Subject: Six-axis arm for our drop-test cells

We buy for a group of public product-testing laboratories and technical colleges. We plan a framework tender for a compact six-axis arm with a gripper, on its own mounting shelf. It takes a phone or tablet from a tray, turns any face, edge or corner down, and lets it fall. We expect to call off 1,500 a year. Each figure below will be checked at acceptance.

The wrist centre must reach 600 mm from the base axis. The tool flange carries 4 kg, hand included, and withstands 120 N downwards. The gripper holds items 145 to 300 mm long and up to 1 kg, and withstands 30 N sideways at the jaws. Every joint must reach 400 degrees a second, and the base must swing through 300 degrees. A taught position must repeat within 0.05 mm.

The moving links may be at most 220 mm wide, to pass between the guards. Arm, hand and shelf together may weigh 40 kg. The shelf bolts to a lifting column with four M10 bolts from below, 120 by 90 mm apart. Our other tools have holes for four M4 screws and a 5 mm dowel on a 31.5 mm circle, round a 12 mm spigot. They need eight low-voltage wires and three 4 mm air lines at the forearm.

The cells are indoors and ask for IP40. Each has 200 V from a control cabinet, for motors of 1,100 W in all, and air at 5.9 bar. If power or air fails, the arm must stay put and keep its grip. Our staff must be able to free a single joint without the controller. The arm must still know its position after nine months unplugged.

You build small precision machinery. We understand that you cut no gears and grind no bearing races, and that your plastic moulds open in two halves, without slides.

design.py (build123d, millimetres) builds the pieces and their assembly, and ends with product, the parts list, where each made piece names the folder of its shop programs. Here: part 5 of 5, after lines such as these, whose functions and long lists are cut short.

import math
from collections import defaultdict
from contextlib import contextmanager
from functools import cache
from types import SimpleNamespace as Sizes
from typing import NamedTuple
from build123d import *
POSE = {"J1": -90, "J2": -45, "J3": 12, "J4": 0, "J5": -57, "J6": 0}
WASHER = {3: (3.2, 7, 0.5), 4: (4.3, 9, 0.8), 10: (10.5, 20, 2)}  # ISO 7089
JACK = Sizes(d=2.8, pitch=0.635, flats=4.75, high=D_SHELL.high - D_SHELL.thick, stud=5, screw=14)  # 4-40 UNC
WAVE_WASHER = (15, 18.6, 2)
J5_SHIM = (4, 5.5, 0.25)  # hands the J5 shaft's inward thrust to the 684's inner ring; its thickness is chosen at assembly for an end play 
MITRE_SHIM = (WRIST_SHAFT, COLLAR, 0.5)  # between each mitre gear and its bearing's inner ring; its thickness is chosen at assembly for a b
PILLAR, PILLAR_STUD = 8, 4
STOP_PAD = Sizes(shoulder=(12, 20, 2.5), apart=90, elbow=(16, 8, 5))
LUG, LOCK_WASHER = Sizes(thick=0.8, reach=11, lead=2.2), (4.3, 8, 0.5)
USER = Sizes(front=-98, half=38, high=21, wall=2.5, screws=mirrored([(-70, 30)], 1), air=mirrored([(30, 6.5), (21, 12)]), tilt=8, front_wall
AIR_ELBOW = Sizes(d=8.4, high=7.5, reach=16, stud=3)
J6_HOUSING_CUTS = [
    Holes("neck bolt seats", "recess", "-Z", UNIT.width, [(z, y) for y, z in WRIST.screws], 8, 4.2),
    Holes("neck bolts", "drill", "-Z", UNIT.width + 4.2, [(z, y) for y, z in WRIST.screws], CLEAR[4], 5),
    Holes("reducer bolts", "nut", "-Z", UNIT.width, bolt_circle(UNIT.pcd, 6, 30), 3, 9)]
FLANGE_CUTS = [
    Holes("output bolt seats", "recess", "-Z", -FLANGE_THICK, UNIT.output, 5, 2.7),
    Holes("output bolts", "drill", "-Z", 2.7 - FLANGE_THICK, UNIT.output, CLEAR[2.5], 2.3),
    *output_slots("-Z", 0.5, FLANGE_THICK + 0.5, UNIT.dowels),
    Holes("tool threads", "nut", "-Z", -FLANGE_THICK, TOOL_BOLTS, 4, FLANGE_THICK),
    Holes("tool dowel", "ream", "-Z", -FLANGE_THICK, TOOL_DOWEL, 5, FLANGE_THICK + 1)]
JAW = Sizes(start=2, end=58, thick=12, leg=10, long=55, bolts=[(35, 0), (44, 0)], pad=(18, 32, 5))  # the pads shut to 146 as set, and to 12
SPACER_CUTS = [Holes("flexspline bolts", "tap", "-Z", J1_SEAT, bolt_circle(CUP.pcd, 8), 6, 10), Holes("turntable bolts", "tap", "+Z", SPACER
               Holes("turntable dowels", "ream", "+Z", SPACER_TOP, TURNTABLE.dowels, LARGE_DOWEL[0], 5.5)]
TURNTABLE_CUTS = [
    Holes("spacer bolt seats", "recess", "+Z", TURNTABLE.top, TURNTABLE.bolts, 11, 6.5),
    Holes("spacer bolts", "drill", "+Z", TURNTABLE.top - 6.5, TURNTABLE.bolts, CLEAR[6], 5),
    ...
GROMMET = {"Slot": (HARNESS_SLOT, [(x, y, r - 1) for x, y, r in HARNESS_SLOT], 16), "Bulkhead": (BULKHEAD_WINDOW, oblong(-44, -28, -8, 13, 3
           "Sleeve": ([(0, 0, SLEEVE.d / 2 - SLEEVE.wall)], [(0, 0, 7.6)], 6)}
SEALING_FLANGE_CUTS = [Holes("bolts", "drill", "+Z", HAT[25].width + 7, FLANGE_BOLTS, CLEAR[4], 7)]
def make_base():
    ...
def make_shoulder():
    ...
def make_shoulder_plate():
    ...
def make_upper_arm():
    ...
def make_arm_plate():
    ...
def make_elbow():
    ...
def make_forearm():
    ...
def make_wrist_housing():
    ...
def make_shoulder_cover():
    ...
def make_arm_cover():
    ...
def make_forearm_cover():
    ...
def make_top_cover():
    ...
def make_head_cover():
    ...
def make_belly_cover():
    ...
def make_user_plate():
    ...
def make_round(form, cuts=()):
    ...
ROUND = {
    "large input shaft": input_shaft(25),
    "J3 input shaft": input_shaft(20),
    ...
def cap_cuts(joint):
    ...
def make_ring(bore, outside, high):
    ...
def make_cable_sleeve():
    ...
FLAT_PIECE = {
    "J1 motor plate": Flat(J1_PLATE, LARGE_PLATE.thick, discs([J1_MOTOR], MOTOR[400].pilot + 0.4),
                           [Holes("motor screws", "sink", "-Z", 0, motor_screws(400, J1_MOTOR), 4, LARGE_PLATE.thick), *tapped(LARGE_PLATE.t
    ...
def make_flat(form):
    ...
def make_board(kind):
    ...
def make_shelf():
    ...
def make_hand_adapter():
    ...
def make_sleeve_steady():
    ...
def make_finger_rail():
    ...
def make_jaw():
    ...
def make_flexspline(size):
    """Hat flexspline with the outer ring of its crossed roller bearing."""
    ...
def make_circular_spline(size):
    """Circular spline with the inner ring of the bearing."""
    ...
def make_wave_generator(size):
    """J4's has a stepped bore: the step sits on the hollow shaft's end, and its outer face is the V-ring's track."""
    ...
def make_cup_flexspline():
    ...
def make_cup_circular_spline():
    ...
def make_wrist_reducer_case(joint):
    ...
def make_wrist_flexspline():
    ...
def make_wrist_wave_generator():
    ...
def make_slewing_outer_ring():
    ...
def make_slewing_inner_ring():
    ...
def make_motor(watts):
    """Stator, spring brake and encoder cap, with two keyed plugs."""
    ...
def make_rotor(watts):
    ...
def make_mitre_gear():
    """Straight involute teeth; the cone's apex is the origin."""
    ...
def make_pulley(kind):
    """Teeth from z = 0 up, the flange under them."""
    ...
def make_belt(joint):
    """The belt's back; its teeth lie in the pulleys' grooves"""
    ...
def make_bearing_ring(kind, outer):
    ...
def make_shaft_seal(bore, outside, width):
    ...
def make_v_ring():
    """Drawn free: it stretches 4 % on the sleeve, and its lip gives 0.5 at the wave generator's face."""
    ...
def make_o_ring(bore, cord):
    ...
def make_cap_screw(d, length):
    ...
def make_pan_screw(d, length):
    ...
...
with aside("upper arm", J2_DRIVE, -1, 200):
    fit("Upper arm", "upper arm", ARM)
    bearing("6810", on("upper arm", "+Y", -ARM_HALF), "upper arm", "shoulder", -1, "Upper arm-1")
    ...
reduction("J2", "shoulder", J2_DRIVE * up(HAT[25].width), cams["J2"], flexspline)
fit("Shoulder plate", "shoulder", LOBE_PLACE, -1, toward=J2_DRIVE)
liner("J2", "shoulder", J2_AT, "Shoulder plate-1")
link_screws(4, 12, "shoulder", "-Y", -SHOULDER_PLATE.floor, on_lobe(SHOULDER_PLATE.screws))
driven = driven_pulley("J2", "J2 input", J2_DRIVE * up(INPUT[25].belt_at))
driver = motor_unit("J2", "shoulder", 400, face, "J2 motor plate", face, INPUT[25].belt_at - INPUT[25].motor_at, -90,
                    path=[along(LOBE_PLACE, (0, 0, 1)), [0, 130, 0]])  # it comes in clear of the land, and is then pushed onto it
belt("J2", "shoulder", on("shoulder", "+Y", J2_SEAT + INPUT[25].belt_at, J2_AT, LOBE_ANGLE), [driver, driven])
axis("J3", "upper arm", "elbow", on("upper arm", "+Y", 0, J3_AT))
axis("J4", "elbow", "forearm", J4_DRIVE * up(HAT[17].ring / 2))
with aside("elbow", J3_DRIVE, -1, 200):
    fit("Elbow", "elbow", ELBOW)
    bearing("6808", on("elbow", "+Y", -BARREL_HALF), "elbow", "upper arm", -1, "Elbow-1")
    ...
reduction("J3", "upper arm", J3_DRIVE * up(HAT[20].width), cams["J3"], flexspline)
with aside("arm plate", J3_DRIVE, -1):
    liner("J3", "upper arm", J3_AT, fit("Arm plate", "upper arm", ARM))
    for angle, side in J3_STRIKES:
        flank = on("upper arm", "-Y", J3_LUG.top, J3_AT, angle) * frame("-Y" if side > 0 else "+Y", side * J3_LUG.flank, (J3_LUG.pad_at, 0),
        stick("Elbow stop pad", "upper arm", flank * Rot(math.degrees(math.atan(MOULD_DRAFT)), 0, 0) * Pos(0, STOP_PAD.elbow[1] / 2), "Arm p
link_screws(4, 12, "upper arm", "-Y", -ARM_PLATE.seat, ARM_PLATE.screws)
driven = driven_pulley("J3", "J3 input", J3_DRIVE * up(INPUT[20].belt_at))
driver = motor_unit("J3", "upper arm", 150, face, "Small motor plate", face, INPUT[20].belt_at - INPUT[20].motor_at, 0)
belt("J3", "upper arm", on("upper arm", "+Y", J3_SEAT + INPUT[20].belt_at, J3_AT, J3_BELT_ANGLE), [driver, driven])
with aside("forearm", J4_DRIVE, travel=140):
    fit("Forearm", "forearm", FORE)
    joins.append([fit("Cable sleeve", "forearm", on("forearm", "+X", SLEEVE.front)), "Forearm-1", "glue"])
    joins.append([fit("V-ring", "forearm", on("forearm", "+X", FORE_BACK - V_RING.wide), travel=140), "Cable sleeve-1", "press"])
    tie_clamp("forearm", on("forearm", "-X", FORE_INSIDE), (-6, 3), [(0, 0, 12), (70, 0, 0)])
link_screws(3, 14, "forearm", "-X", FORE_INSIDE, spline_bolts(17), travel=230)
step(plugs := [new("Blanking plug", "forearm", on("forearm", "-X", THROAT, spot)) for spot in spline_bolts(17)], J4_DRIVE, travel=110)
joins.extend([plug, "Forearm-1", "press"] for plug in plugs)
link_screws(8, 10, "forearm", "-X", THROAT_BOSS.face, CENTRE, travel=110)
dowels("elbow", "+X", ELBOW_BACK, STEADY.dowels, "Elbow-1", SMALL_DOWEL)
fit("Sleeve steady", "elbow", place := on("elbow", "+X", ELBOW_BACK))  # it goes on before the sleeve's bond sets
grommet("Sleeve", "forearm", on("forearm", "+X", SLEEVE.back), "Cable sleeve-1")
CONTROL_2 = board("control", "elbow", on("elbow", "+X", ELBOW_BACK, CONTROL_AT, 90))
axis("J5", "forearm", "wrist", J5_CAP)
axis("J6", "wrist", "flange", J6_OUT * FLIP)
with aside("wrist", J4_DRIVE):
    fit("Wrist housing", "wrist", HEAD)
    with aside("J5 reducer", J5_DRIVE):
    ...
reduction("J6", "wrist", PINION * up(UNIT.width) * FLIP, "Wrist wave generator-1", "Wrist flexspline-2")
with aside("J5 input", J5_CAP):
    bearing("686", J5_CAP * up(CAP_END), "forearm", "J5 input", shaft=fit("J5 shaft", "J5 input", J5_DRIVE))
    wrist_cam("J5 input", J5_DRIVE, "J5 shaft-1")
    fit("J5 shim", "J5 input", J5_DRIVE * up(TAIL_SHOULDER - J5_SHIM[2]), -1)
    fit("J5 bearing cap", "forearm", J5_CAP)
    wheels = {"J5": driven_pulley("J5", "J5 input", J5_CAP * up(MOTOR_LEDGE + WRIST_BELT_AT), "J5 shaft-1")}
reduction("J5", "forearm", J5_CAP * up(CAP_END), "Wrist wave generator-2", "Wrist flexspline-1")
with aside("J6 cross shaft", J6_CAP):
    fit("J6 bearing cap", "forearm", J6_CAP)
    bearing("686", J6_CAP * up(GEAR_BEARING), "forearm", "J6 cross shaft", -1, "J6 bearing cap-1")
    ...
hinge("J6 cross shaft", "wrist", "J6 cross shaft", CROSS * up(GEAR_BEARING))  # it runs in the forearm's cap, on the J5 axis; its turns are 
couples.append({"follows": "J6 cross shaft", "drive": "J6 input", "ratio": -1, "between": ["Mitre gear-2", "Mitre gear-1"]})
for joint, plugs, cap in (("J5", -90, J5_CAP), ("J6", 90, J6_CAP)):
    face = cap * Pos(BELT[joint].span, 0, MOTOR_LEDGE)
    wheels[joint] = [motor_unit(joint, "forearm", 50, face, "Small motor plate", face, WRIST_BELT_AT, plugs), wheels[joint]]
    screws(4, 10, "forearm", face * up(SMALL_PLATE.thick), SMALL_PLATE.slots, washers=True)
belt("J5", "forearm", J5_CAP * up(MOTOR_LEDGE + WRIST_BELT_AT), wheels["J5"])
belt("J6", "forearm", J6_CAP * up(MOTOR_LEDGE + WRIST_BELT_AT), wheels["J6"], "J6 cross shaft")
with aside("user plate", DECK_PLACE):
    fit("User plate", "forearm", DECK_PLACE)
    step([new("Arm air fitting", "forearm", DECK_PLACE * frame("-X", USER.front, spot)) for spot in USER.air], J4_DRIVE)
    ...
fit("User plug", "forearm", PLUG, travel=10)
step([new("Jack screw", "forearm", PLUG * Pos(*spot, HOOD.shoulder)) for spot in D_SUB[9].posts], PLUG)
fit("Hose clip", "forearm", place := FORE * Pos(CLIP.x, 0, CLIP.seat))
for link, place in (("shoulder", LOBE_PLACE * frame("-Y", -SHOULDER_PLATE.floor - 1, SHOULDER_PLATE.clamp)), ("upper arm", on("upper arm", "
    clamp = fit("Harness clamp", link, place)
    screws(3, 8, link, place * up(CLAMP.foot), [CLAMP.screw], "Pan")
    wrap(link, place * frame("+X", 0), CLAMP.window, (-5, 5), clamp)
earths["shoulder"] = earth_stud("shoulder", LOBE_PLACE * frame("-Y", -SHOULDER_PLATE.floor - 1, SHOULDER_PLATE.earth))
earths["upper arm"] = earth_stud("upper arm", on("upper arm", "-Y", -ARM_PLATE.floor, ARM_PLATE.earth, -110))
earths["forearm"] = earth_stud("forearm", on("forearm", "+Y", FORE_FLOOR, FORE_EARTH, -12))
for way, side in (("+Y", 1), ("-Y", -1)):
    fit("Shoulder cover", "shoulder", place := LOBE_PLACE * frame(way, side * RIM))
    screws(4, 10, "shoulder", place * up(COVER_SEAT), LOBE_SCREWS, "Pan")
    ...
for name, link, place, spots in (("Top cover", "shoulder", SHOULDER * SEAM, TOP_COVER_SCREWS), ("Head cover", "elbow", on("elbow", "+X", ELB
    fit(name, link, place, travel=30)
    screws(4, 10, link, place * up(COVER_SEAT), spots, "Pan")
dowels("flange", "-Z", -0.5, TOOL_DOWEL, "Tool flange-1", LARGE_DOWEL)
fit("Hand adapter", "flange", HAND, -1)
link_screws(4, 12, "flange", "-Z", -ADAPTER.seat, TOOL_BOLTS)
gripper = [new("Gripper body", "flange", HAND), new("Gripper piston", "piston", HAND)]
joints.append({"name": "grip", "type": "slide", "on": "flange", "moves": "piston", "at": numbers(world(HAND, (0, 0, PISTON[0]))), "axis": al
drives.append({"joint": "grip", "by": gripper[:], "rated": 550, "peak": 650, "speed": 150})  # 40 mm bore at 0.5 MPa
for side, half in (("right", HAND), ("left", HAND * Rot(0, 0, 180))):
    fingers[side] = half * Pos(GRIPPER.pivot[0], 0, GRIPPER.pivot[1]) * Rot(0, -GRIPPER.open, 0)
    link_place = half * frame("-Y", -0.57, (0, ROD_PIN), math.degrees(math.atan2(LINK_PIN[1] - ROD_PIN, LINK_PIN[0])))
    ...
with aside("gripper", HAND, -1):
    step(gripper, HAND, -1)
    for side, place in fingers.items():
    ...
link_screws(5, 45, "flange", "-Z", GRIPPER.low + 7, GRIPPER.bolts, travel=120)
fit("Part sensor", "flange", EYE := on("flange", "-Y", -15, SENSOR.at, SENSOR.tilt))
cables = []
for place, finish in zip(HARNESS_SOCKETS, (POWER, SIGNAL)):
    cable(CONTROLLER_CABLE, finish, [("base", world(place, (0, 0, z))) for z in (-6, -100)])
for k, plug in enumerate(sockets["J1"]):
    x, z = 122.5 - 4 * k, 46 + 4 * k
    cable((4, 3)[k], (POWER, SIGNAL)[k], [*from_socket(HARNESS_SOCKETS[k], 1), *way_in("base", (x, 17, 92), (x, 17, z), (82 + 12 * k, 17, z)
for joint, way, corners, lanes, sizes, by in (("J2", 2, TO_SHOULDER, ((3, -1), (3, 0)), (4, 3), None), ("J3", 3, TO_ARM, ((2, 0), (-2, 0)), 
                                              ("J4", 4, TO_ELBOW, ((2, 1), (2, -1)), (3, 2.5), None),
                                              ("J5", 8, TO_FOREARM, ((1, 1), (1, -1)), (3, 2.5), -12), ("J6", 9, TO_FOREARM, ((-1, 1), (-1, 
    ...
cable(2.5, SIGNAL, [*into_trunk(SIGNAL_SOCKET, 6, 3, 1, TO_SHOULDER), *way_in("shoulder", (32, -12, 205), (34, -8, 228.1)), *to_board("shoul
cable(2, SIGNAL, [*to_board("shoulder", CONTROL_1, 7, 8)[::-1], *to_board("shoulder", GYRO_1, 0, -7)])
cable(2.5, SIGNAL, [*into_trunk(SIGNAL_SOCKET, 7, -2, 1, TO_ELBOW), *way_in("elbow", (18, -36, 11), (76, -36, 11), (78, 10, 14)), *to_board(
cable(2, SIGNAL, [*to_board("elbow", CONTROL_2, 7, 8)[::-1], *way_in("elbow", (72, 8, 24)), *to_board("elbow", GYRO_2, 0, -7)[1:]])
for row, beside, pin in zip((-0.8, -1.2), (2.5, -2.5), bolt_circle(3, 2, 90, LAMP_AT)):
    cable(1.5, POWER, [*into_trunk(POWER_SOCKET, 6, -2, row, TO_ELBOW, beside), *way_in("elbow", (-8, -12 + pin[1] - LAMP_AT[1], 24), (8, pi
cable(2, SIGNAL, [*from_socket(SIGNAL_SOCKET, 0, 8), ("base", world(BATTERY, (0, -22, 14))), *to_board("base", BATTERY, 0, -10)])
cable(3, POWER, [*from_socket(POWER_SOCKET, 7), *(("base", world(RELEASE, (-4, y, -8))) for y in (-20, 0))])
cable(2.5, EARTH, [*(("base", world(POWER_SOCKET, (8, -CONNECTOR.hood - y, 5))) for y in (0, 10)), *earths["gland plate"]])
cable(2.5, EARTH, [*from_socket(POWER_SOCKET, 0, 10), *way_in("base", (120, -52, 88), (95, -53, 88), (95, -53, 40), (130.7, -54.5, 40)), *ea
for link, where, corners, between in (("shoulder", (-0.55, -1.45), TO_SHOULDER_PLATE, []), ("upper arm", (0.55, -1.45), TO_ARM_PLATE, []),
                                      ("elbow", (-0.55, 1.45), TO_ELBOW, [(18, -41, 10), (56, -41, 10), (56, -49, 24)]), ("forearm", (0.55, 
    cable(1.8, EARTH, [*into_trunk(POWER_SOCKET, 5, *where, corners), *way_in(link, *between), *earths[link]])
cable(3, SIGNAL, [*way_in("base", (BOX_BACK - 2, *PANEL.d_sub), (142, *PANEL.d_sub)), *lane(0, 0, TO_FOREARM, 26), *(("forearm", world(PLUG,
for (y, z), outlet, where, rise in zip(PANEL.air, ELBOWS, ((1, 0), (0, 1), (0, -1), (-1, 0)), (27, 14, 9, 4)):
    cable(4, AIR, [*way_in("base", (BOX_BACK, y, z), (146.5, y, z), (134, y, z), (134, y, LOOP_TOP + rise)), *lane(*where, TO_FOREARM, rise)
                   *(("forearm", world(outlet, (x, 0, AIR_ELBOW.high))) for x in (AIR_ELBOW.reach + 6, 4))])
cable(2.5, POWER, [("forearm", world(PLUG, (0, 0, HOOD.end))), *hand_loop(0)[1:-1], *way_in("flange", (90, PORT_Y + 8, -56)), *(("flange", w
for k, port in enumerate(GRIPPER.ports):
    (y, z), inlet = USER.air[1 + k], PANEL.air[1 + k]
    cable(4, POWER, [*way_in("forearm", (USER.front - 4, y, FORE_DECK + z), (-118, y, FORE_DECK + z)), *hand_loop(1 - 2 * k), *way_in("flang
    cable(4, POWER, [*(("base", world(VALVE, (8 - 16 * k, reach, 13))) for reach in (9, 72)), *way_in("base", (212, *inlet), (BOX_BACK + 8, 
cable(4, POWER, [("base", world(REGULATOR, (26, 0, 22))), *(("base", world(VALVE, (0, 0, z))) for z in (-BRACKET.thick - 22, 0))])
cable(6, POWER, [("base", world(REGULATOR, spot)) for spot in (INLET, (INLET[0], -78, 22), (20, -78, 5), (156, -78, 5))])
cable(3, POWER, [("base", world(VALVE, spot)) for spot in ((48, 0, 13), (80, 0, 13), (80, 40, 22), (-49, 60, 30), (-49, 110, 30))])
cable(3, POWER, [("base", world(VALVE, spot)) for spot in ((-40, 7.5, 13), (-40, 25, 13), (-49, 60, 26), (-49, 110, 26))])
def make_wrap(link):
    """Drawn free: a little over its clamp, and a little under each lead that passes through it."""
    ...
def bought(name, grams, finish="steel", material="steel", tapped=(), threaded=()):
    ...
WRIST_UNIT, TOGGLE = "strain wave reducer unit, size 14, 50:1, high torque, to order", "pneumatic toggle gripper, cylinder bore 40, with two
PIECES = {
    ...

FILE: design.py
    "Gripper body": bought(TOGGLE, 620, "aluminium", "aluminium", SENSOR_THREADS), "Gripper piston": bought(TOGGLE, 130), "Gripper link": bought(TOGGLE, 6),
    "Gripper finger": bought(TOGGLE, 130, "blackened steel", tapped=FINGER_THREADS),
    **standard}


def copies(name, piece):
    return [place * piece for place in places[name]]


if __name__ == "__main__":
    assembly = Compound(children=[
        *copies("Shelf", make_shelf()),  # Shelf
        *copies("Base", make_base()),  # Base
        *copies("J1 spacer", make_round(ROUND["J1 spacer"], SPACER_CUTS)),  # J1 spacer
        *copies("Turntable", make_round(ROUND["turntable"], TURNTABLE_CUTS)),  # Turntable
        *copies("Large input shaft", make_round(ROUND["large input shaft"])),  # Large input shaft
        *copies("Brass pad", make_round(ROUND["brass pad"])),  # Brass pad
        *copies("Sealing flange", make_round(ROUND["sealing flange"], SEALING_FLANGE_CUTS)),  # Sealing flange

        *copies("J1 motor plate", make_flat(FLAT_PIECE["J1 motor plate"])),  # J1 motor plate
        *copies("Base bottom cover", make_flat(FLAT_PIECE["base bottom cover"])),  # Base bottom cover
        *copies("Connector plate", make_flat(FLAT_PIECE["connector plate"])),  # Connector plate
        *copies("Socket plate", make_flat(FLAT_PIECE["socket plate"])),  # Socket plate
        *copies("Battery board", make_board("battery")),  # Battery board
        *copies("Hatch", make_flat(FLAT_PIECE["hatch"])),  # Hatch
        *copies("Gland plate", make_flat(FLAT_PIECE["gland plate"])),  # Gland plate
        *copies("Bracket spacer", make_round(ROUND["bracket spacer"])),  # Bracket spacer
        *copies("Air bracket", make_flat(FLAT_PIECE["air bracket"])),  # Air bracket
        *copies("Shoulder", make_shoulder()),  # Shoulder
        *copies("Gyro board", make_board("gyro")),  # Gyro board
        *copies("Upper arm", make_upper_arm()),  # Upper arm
        *copies("Shoulder plate", make_shoulder_plate()),  # Shoulder plate
        *copies("J2 motor plate", make_flat(FLAT_PIECE["J2 motor plate"])),  # J2 motor plate
        *copies("Elbow", make_elbow()),  # Elbow
        *copies("J4 hollow shaft", make_round(ROUND["J4 hollow shaft"])),  # J4 hollow shaft
        *copies("J4 spacer", make_round(ROUND["J4 spacer"])),  # J4 spacer
        *copies("Small motor plate", make_flat(FLAT_PIECE["small motor plate"])),  # Small motor plate
        *copies("Belly cover", make_belly_cover()),  # Belly cover
        *copies("J3 input shaft", make_round(ROUND["J3 input shaft"])),  # J3 input shaft
        *copies("Arm plate", make_arm_plate()),  # Arm plate
        *copies("Forearm", make_forearm()),  # Forearm
        *copies("Cable sleeve", make_cable_sleeve()),  # Cable sleeve
        *copies("Sleeve steady", make_sleeve_steady()),  # Sleeve steady
        *copies("Control board", make_board("control")),  # Control board
        *copies("Wrist housing", make_wrist_housing()),  # Wrist housing
        *copies("J6 housing", make_round(ROUND["J6 housing"], J6_HOUSING_CUTS)),  # J6 housing
        *copies("Pinion shaft", make_round(ROUND["pinion shaft"])),  # Pinion shaft
        *copies("Tool flange", make_round(ROUND["tool flange"], FLANGE_CUTS)),  # Tool flange
        *copies("J5 bearing cap", make_round(ROUND["J5 bearing cap"], cap_cuts("J5"))),  # J5 bearing cap
        *copies("J5 shaft", make_round(ROUND["J5 shaft"])),  # J5 shaft
        *copies("J6 bearing cap", make_round(ROUND["J6 bearing cap"], cap_cuts("J6"))),  # J6 bearing cap
        *copies("Cross shaft", make_round(ROUND["cross shaft"])),  # Cross shaft
        *copies("User plate", make_user_plate()),  # User plate
        *copies("Shoulder cover", make_shoulder_cover()),  # Shoulder cover
        *copies("Arm cover", make_arm_cover()),  # Arm cover
        *copies("Forearm cover", make_forearm_cover()),  # Forearm cover
        *copies("Top cover", make_top_cover()),  # Top cover
        *copies("Head cover", make_head_cover()),  # Head cover
        *copies("Hand adapter", make_hand_adapter()),  # Hand adapter
        *copies("Finger rail", make_finger_rail()),  # Finger rail
        *copies("Jaw", make_jaw()),  # Jaw
        *copies("Slewing outer ring", make_slewing_outer_ring()),  # Slewing outer ring
        *copies("Slewing inner ring", make_slewing_inner_ring()),  # Slewing inner ring
        *copies("Wave washer", make_ring(*WAVE_WASHER)),  # Wave washer
        *copies("J5 shim", make_ring(*J5_SHIM)),  # J5 shim
        *copies("Cup flexspline", make_cup_flexspline()),  # Cup flexspline
        *copies("Cup circular spline", make_cup_circular_spline()),  # Cup circular spline
        *copies("Wave generator 25", make_wave_generator(25)),  # Wave generator 25
        *copies("Motor 400 W", make_motor(400)),  # Motor 400 W
        *copies("Rotor 400 W", make_rotor(400)),  # Rotor 400 W
        *copies("J1 belt", make_belt("J1")),  # J1 belt
        *copies("Board pillar", make_pillar(5.5, PILLAR, PILLAR_STUD, 3)),  # Board pillar
        *copies("Cable gland", make_cable_gland()),  # Cable gland
        *copies("Gland nut", make_gland_nut()),  # Gland nut
        *copies("Earth lock washer", make_ring(*LOCK_WASHER)),  # Earth lock washer
        *copies("Earth lug", make_earth_lug()),  # Earth lug
        *copies("Base air fitting", make_base_air_fitting()),  # Base air fitting
        *copies("Vent plug", make_vent_plug()),  # Vent plug
        *copies("Bulkhead nut", make_bulkhead_nut()),  # Bulkhead nut
        *copies("User socket", make_d_sub_socket(9)),  # User socket
        *copies("Filter regulator", make_filter_regulator()),  # Filter regulator
        *copies("Solenoid valve", make_solenoid_valve()),  # Solenoid valve
        *copies("Shoulder stop pad", make_soft_pad(*STOP_PAD.shoulder)),  # Shoulder stop pad
        *copies("Flexspline 25", make_flexspline(25)),  # Flexspline 25
        *copies("Circular spline 25", make_circular_spline(25)),  # Circular spline 25
        *copies("Heat sheet", make_heat_sheet()),  # Heat sheet
        *copies("J2 belt", make_belt("J2")),  # J2 belt
        *copies("Flexspline 17", make_flexspline(17)),  # Flexspline 17
        *copies("Circular spline 17", make_circular_spline(17)),  # Circular spline 17
        *copies("Wave generator 17", make_wave_generator(17)),  # Wave generator 17
        *copies("Motor 50 W", make_motor(50)),  # Motor 50 W
        *copies("Rotor 50 W", make_rotor(50)),  # Rotor 50 W
        *copies("J4 belt", make_belt("J4")),  # J4 belt
        *copies("Lamp holder", make_lamp_holder()),  # Lamp holder
        *copies("Lamp lens", make_lamp_lens()),  # Lamp lens
        *copies("Flexspline 20", make_flexspline(20)),  # Flexspline 20
        *copies("Circular spline 20", make_circular_spline(20)),  # Circular spline 20
        *copies("Wave generator 20", make_wave_generator(20)),  # Wave generator 20
        *copies("Elbow stop pad", make_soft_pad(*STOP_PAD.elbow)),  # Elbow stop pad
        *copies("Motor 150 W", make_motor(150)),  # Motor 150 W
        *copies("Rotor 150 W", make_rotor(150)),  # Rotor 150 W
        *copies("J3 belt", make_belt("J3")),  # J3 belt
        *copies("V-ring", make_v_ring()),  # V-ring
        *copies("J5 reducer case", make_wrist_reducer_case("J5")),  # J5 reducer case
        *copies("Wrist flexspline", make_wrist_flexspline()),  # Wrist flexspline
        *copies("Mitre gear", make_mitre_gear()),  # Mitre gear
        *copies("Mitre shim", make_ring(*MITRE_SHIM)),  # Mitre shim
        *copies("Wrist wave generator", make_wrist_wave_generator()),  # Wrist wave generator
        *copies("J6 reducer case", make_wrist_reducer_case("J6")),  # J6 reducer case
        *copies("J5 belt", make_belt("J5")),  # J5 belt
        *copies("J6 belt", make_belt("J6")),  # J6 belt
        *copies("Arm air fitting", make_arm_air_fitting()),  # Arm air fitting
        *copies("Air elbow", make_air_elbow()),  # Air elbow
        *copies("User plug", make_user_plug()),  # User plug
        *copies("Hose clip", make_hose_clip()),  # Hose clip
        *copies("Harness clamp", make_harness_clamp()),  # Harness clamp
        *copies("Gripper body", make_gripper_body()),  # Gripper body
        *copies("Gripper piston", make_gripper_piston()),  # Gripper piston
        *copies("Gripper finger", make_gripper_finger()),  # Gripper finger
        *copies("Gripper link", make_gripper_link()),  # Gripper link
        *copies("Part sensor", make_part_sensor()),  # Part sensor
        *copies("Brake release socket", make_d_sub_socket(15)),  # Brake release socket
        *copies("Jack post", make_pillar(JACK.flats, JACK.high, JACK.stud, JACK.d)),  # Jack post
        *copies("Jack screw", make_jack_screw()),  # Jack screw
        *copies("Harness socket", make_harness_socket("Harness")),  # Harness socket
        *copies("Signal socket", make_harness_socket("Signal")),  # Signal socket
        *copies("Harness plug", make_harness_plug("Harness")),  # Harness plug
        *copies("Signal plug", make_harness_plug("Signal")),  # Signal plug
        *copies("Loop clamp", make_loop_clamp()),  # Loop clamp
        *copies("Tie clamp", make_tie_clamp()),  # Tie clamp
        *copies("Base wrap", make_wrap("base")),  # Base wrap
        *copies("Shoulder wrap", make_wrap("shoulder")),  # Shoulder wrap
        *copies("Upper arm wrap", make_wrap("upper arm")),  # Upper arm wrap
        *copies("Elbow wrap", make_wrap("elbow")),  # Elbow wrap
        *copies("Forearm wrap", make_wrap("forearm")),  # Forearm wrap
        *copies("Slot grommet", make_grommet(*GROMMET["Slot"])),  # Slot grommet
        *copies("Bulkhead grommet", make_grommet(*GROMMET["Bulkhead"])),  # Bulkhead grommet
        *copies("Sleeve grommet", make_grommet(*GROMMET["Sleeve"])),  # Sleeve grommet
        *copies("Shoulder blank", make_shoulder_blank()),  # Shoulder blank
        *copies("Blanking plug", make_blanking_plug()),  # Blanking plug
        *copies("Pulley 48", make_pulley("48")),  # Pulley 48
        *copies("Pulley 39", make_pulley("39")),  # Pulley 39
        *copies("Pulley 35", make_pulley("35")),  # Pulley 35
        *copies("Pulley 30", make_pulley("30")),  # Pulley 30
        *copies("Pulley 30 narrow", make_pulley("30 narrow")),  # Pulley 30 narrow
        *copies("Pulley 26", make_pulley("26")),  # Pulley 26
        *copies("Pulley 25", make_pulley("25")),  # Pulley 25
        *copies("Pulley 20", make_pulley("20")),  # Pulley 20
        *copies("Pulley 20 plain", make_pulley("20 plain")),  # Pulley 20 plain
        *copies("Snap ring SW12", make_snap_ring(12)),  # Snap ring SW12
        *copies("Snap ring SW15", make_snap_ring(15)),  # Snap ring SW15
        *copies("Snap ring SB24", make_snap_ring(24)),  # Snap ring SB24
        *copies("Snap ring SB28", make_snap_ring(28)),  # Snap ring SB28
        *copies("Snap ring SB37", make_snap_ring(37)),  # Snap ring SB37
        *copies("Cup plug", make_cup_plug()),  # Cup plug
        *copies("J2 liner", make_liner("J2")),  # J2 liner
        *copies("J3 liner", make_liner("J3")),  # J3 liner
        *copies("Jaw pad", make_soft_pad(*JAW.pad)),  # Jaw pad
        *copies("Bearing 6800 inner ring", make_bearing_ring("6800", outer=False)),  # Bearing 6800 inner ring
        *copies("Bearing 6800 outer ring", make_bearing_ring("6800", outer=True)),  # Bearing 6800 outer ring
        *copies("Bearing 6805 inner ring", make_bearing_ring("6805", outer=False)),  # Bearing 6805 inner ring
        *copies("Bearing 6805 outer ring", make_bearing_ring("6805", outer=True)),  # Bearing 6805 outer ring
        *copies("Bearing 6805ZZ inner ring", make_bearing_ring("6805", outer=False)),  # Bearing 6805ZZ inner ring
        *copies("Bearing 6805ZZ outer ring", make_bearing_ring("6805", outer=True)),  # Bearing 6805ZZ outer ring
        *copies("Bearing 6807 inner ring", make_bearing_ring("6807", outer=False)),  # Bearing 6807 inner ring
        *copies("Bearing 6807 outer ring", make_bearing_ring("6807", outer=True)),  # Bearing 6807 outer ring
        *copies("Bearing 6808 inner ring", make_bearing_ring("6808", outer=False)),  # Bearing 6808 inner ring
        *copies("Bearing 6808 outer ring", make_bearing_ring("6808", outer=True)),  # Bearing 6808 outer ring
        *copies("Bearing 6810 inner ring", make_bearing_ring("6810", outer=False)),  # Bearing 6810 inner ring
        *copies("Bearing 6810 outer ring", make_bearing_ring("6810", outer=True)),  # Bearing 6810 outer ring
        *copies("Bearing 684 inner ring", make_bearing_ring("684", outer=False)),  # Bearing 684 inner ring
        *copies("Bearing 684 outer ring", make_bearing_ring("684", outer=True)),  # Bearing 684 outer ring
        *copies("Bearing 686 inner ring", make_bearing_ring("686", outer=False)),  # Bearing 686 inner ring
        *copies("Bearing 686 outer ring", make_bearing_ring("686", outer=True)),  # Bearing 686 outer ring
        *copies("Bearing 6901 inner ring", make_bearing_ring("6901", outer=False)),  # Bearing 6901 inner ring
        *copies("Bearing 6901 outer ring", make_bearing_ring("6901", outer=True)),  # Bearing 6901 outer ring
        *copies("Bearing 6902 inner ring", make_bearing_ring("6902", outer=False)),  # Bearing 6902 inner ring
        *copies("Bearing 6902 outer ring", make_bearing_ring("6902", outer=True)),  # Bearing 6902 outer ring
        *copies("Cap screw M10x35", make_cap_screw(10, 35)),  # Cap screw M10x35
        *copies("Cap screw M2.5x8", make_cap_screw(2.5, 8)),  # Cap screw M2.5x8
        *copies("Cap screw M3x12", make_cap_screw(3, 12)),  # Cap screw M3x12
        *copies("Cap screw M3x14", make_cap_screw(3, 14)),  # Cap screw M3x14
        *copies("Cap screw M3x16", make_cap_screw(3, 16)),  # Cap screw M3x16
        *copies("Cap screw M3x20", make_cap_screw(3, 20)),  # Cap screw M3x20
        *copies("Cap screw M3x25", make_cap_screw(3, 25)),  # Cap screw M3x25
        *copies("Cap screw M3x30", make_cap_screw(3, 30)),  # Cap screw M3x30
        *copies("Cap screw M3x8", make_cap_screw(3, 8)),  # Cap screw M3x8
        *copies("Cap screw M4x10", make_cap_screw(4, 10)),  # Cap screw M4x10
        *copies("Cap screw M4x12", make_cap_screw(4, 12)),  # Cap screw M4x12
        *copies("Cap screw M4x14", make_cap_screw(4, 14)),  # Cap screw M4x14
        *copies("Cap screw M4x16", make_cap_screw(4, 16)),  # Cap screw M4x16
        *copies("Cap screw M4x18", make_cap_screw(4, 18)),  # Cap screw M4x18
        *copies("Cap screw M4x20", make_cap_screw(4, 20)),  # Cap screw M4x20
        *copies("Cap screw M4x30", make_cap_screw(4, 30)),  # Cap screw M4x30
        *copies("Cap screw M5x12", make_cap_screw(5, 12)),  # Cap screw M5x12
        *copies("Cap screw M5x16", make_cap_screw(5, 16)),  # Cap screw M5x16
        *copies("Cap screw M5x20", make_cap_screw(5, 20)),  # Cap screw M5x20
        *copies("Cap screw M5x25", make_cap_screw(5, 25)),  # Cap screw M5x25
        *copies("Cap screw M5x45", make_cap_screw(5, 45)),  # Cap screw M5x45
        *copies("Cap screw M6x12", make_cap_screw(6, 12)),  # Cap screw M6x12
        *copies("Cap screw M6x16", make_cap_screw(6, 16)),  # Cap screw M6x16
        *copies("Cap screw M6x40", make_cap_screw(6, 40)),  # Cap screw M6x40
        *copies("Cap screw M8x10", make_cap_screw(8, 10)),  # Cap screw M8x10
        *copies("Dowel 3x8", make_dowel(3, 8)),  # Dowel 3x8
        *copies("Dowel 4x10", make_dowel(4, 10)),  # Dowel 4x10
        *copies("Dowel 5x10", make_dowel(5, 10)),  # Dowel 5x10
        *copies("Dowel 6x14", make_dowel(6, 14)),  # Dowel 6x14
        *copies("Dowel 8x24", make_dowel(8, 24)),  # Dowel 8x24
        *copies("O-ring 36x1", make_o_ring(36, 1)),  # O-ring 36x1
        *copies("O-ring 46x1", make_o_ring(46, 1)),  # O-ring 46x1
        *copies("O-ring 53x1", make_o_ring(53, 1)),  # O-ring 53x1
        *copies("O-ring 53x1.5", make_o_ring(53, 1.5)),  # O-ring 53x1.5
        *copies("O-ring 64x1", make_o_ring(64, 1)),  # O-ring 64x1
        *copies("O-ring 65x1.5", make_o_ring(65, 1.5)),  # O-ring 65x1.5
        *copies("O-ring 73x1.5", make_o_ring(73, 1.5)),  # O-ring 73x1.5
        *copies("O-ring 88x1.5", make_o_ring(88, 1.5)),  # O-ring 88x1.5
        *copies("Pan screw M3x10", make_pan_screw(3, 10)),  # Pan screw M3x10
        *copies("Pan screw M3x5", make_pan_screw(3, 5)),  # Pan screw M3x5
        *copies("Pan screw M3x6", make_pan_screw(3, 6)),  # Pan screw M3x6
        *copies("Pan screw M3x8", make_pan_screw(3, 8)),  # Pan screw M3x8
        *copies("Pan screw M4x10", make_pan_screw(4, 10)),  # Pan screw M4x10
        *copies("Pan screw M4x5", make_pan_screw(4, 5)),  # Pan screw M4x5
        *copies("Pan screw M4x8", make_pan_screw(4, 8)),  # Pan screw M4x8
        *copies("Set screw M3x3", make_set_screw(3, 3)),  # Set screw M3x3
        *copies("Set screw M3x4", make_set_screw(3, 4)),  # Set screw M3x4
        *copies("Set screw M3x5", make_set_screw(3, 5)),  # Set screw M3x5
        *copies("Set screw M4x4", make_set_screw(4, 4)),  # Set screw M4x4
        *copies("Set screw M4x6", make_set_screw(4, 6)),  # Set screw M4x6
        *copies("Set screw M4x10", make_set_screw(4, 10)),  # Set screw M4x10
        *copies("Set screw M5x10", make_set_screw(5, 10)),  # Set screw M5x10
        *copies("Set screw M5x5", make_set_screw(5, 5)),  # Set screw M5x5
        *copies("Set screw M5x6", make_set_screw(5, 6)),  # Set screw M5x6
        *copies("Shaft seal 10x19x4", make_shaft_seal(10, 19, 4)),  # Shaft seal 10x19x4
        *copies("Shaft seal 14x24x5", make_shaft_seal(14, 24, 5)),  # Shaft seal 14x24x5
        *copies("Shaft seal 50x68x8", make_shaft_seal(50, 68, 8)),  # Shaft seal 50x68x8
        *copies("Sunk screw M3x8", make_sunk_screw(3, 8)),  # Sunk screw M3x8
        *copies("Sunk screw M4x10", make_sunk_screw(4, 10)),  # Sunk screw M4x10
        *copies("Washer M10", make_ring(*WASHER[10])),  # Washer M10
        *copies("Washer M3", make_ring(*WASHER[3])),  # Washer M3
        *copies("Washer M4", make_ring(*WASHER[4])),  # Washer M4
    ])

    product = {
        "name": "Compact six-axis industrial arm with toggle gripper",
        "yearly": 1500,
        "pieces": PIECES, "bodies": dict(bodies), "joins": joins, "joints": joints, "couples": couples, "loops": loops, "drives": drives,
        "stops": [{"joint": "grip", "at": at, "between": ["Gripper piston-1", "Gripper body-1"]} for at in (0, round(STROKE, 2))],
        "tools": [{"on": "Tool flange-1", "at": numbers(HAND.position), "payload_kg": 4}],
        # Rails, all from the controller's cabinet, which fuses each of them, and whose two-channel stop circuit cuts the drives and the brake supply.
        # Its two cables pass the glands and plug into the power and the signal socket, whose shells differ. From there each lead is a twist of unsheathed ETFE wires, greased where it flexes:
        #   200 V three-phase, one servo amplifier an axis, a black lead each: J1, J2 2.8 A (8.5 peak) on 0.5 mm2, J3 1.5 A (4.5) on 0.3, J4 to J6 0.6 A (1.8) on 0.2
        #   24 V 2 A: six brakes of 0.3 A, each on a pair in its motor's lead; the lamp on a pair of its own
        #   24 V from a hand-held release box: the socket under the hatch joins the six brake pairs at the power socket, and frees one axis at a time without the controller
        #   24 V 0.5 A from two controller outputs: the valve's two coils; without power its spool stays, and without air the gripper's check valves hold the grip
        #   5 V 1 A: six encoders, a grey lead of three 0.08 mm2 pairs each; two RS-485 lines to the control boards of shoulder and elbow, each of which reads the gyro beside it
        #   3.6 V 0.3 mA from the battery board: joined to the six encoders' backup pairs on the arm's side of the signal socket, so it holds with the controller unplugged
        #   earth: green wires from the power connector to a stud each, 2.5 mm2 for gland plate and base, 1 mm2 for shoulder, upper arm, elbow and forearm
        #   user: nine wires of 30 V 1 A between the two D-sub sockets, of which three serve the gripper's sensor; four air tubes of 0.59 MPa, of which two work the gripper
        "cables": cables,
        "order": benches[0],
        "show": [{"move": {"J2": -10, "J3": -4, "J5": 14}, "seconds": 1},
                 {"move": {"grip": round(STROKE, 2)}, "seconds": 0.4},
                 {"move": {"J2": 30, "J3": 0, "J5": -30}, "seconds": 1},
                 {"move": {"J1": 80, "J2": 15, "J3": 12, "J4": 50, "J5": 15, "J6": 90}, "seconds": 1.5},
                 {"move": {"grip": 0}, "seconds": 0.3},
                 {"move": {joint: 0 for joint in POSE}, "seconds": 1.8}],
        "stands": False, "mounted": ["Shelf-1"],
        "spec": {"grams": 35500, "volts": 200, "watts": 1100, "ip": 40,
                 "flows": [{"of": "air", "bar": 5.9, "in": numbers(world(ELBOWS[1], (AIR_ELBOW.reach - 2, 0, AIR_ELBOW.high))), "out": numbers(world(ELBOWS[1], (0, 0, -USER.front_wall - 8))), "bore": 2}],
                 "loads": [{"on": "Tool flange-1", "newtons": 120, "way": [0, 0, -1], "at": numbers(HAND.position)},  # the payload at 3 g
                           {"on": "Gripper body-1", "newtons": 30, "way": [1, 0, 0], "at": numbers(world(HAND, (0, 0, GRIP_AT)))}]},  # 1 kg in the jaws, swung at 3 g
    }
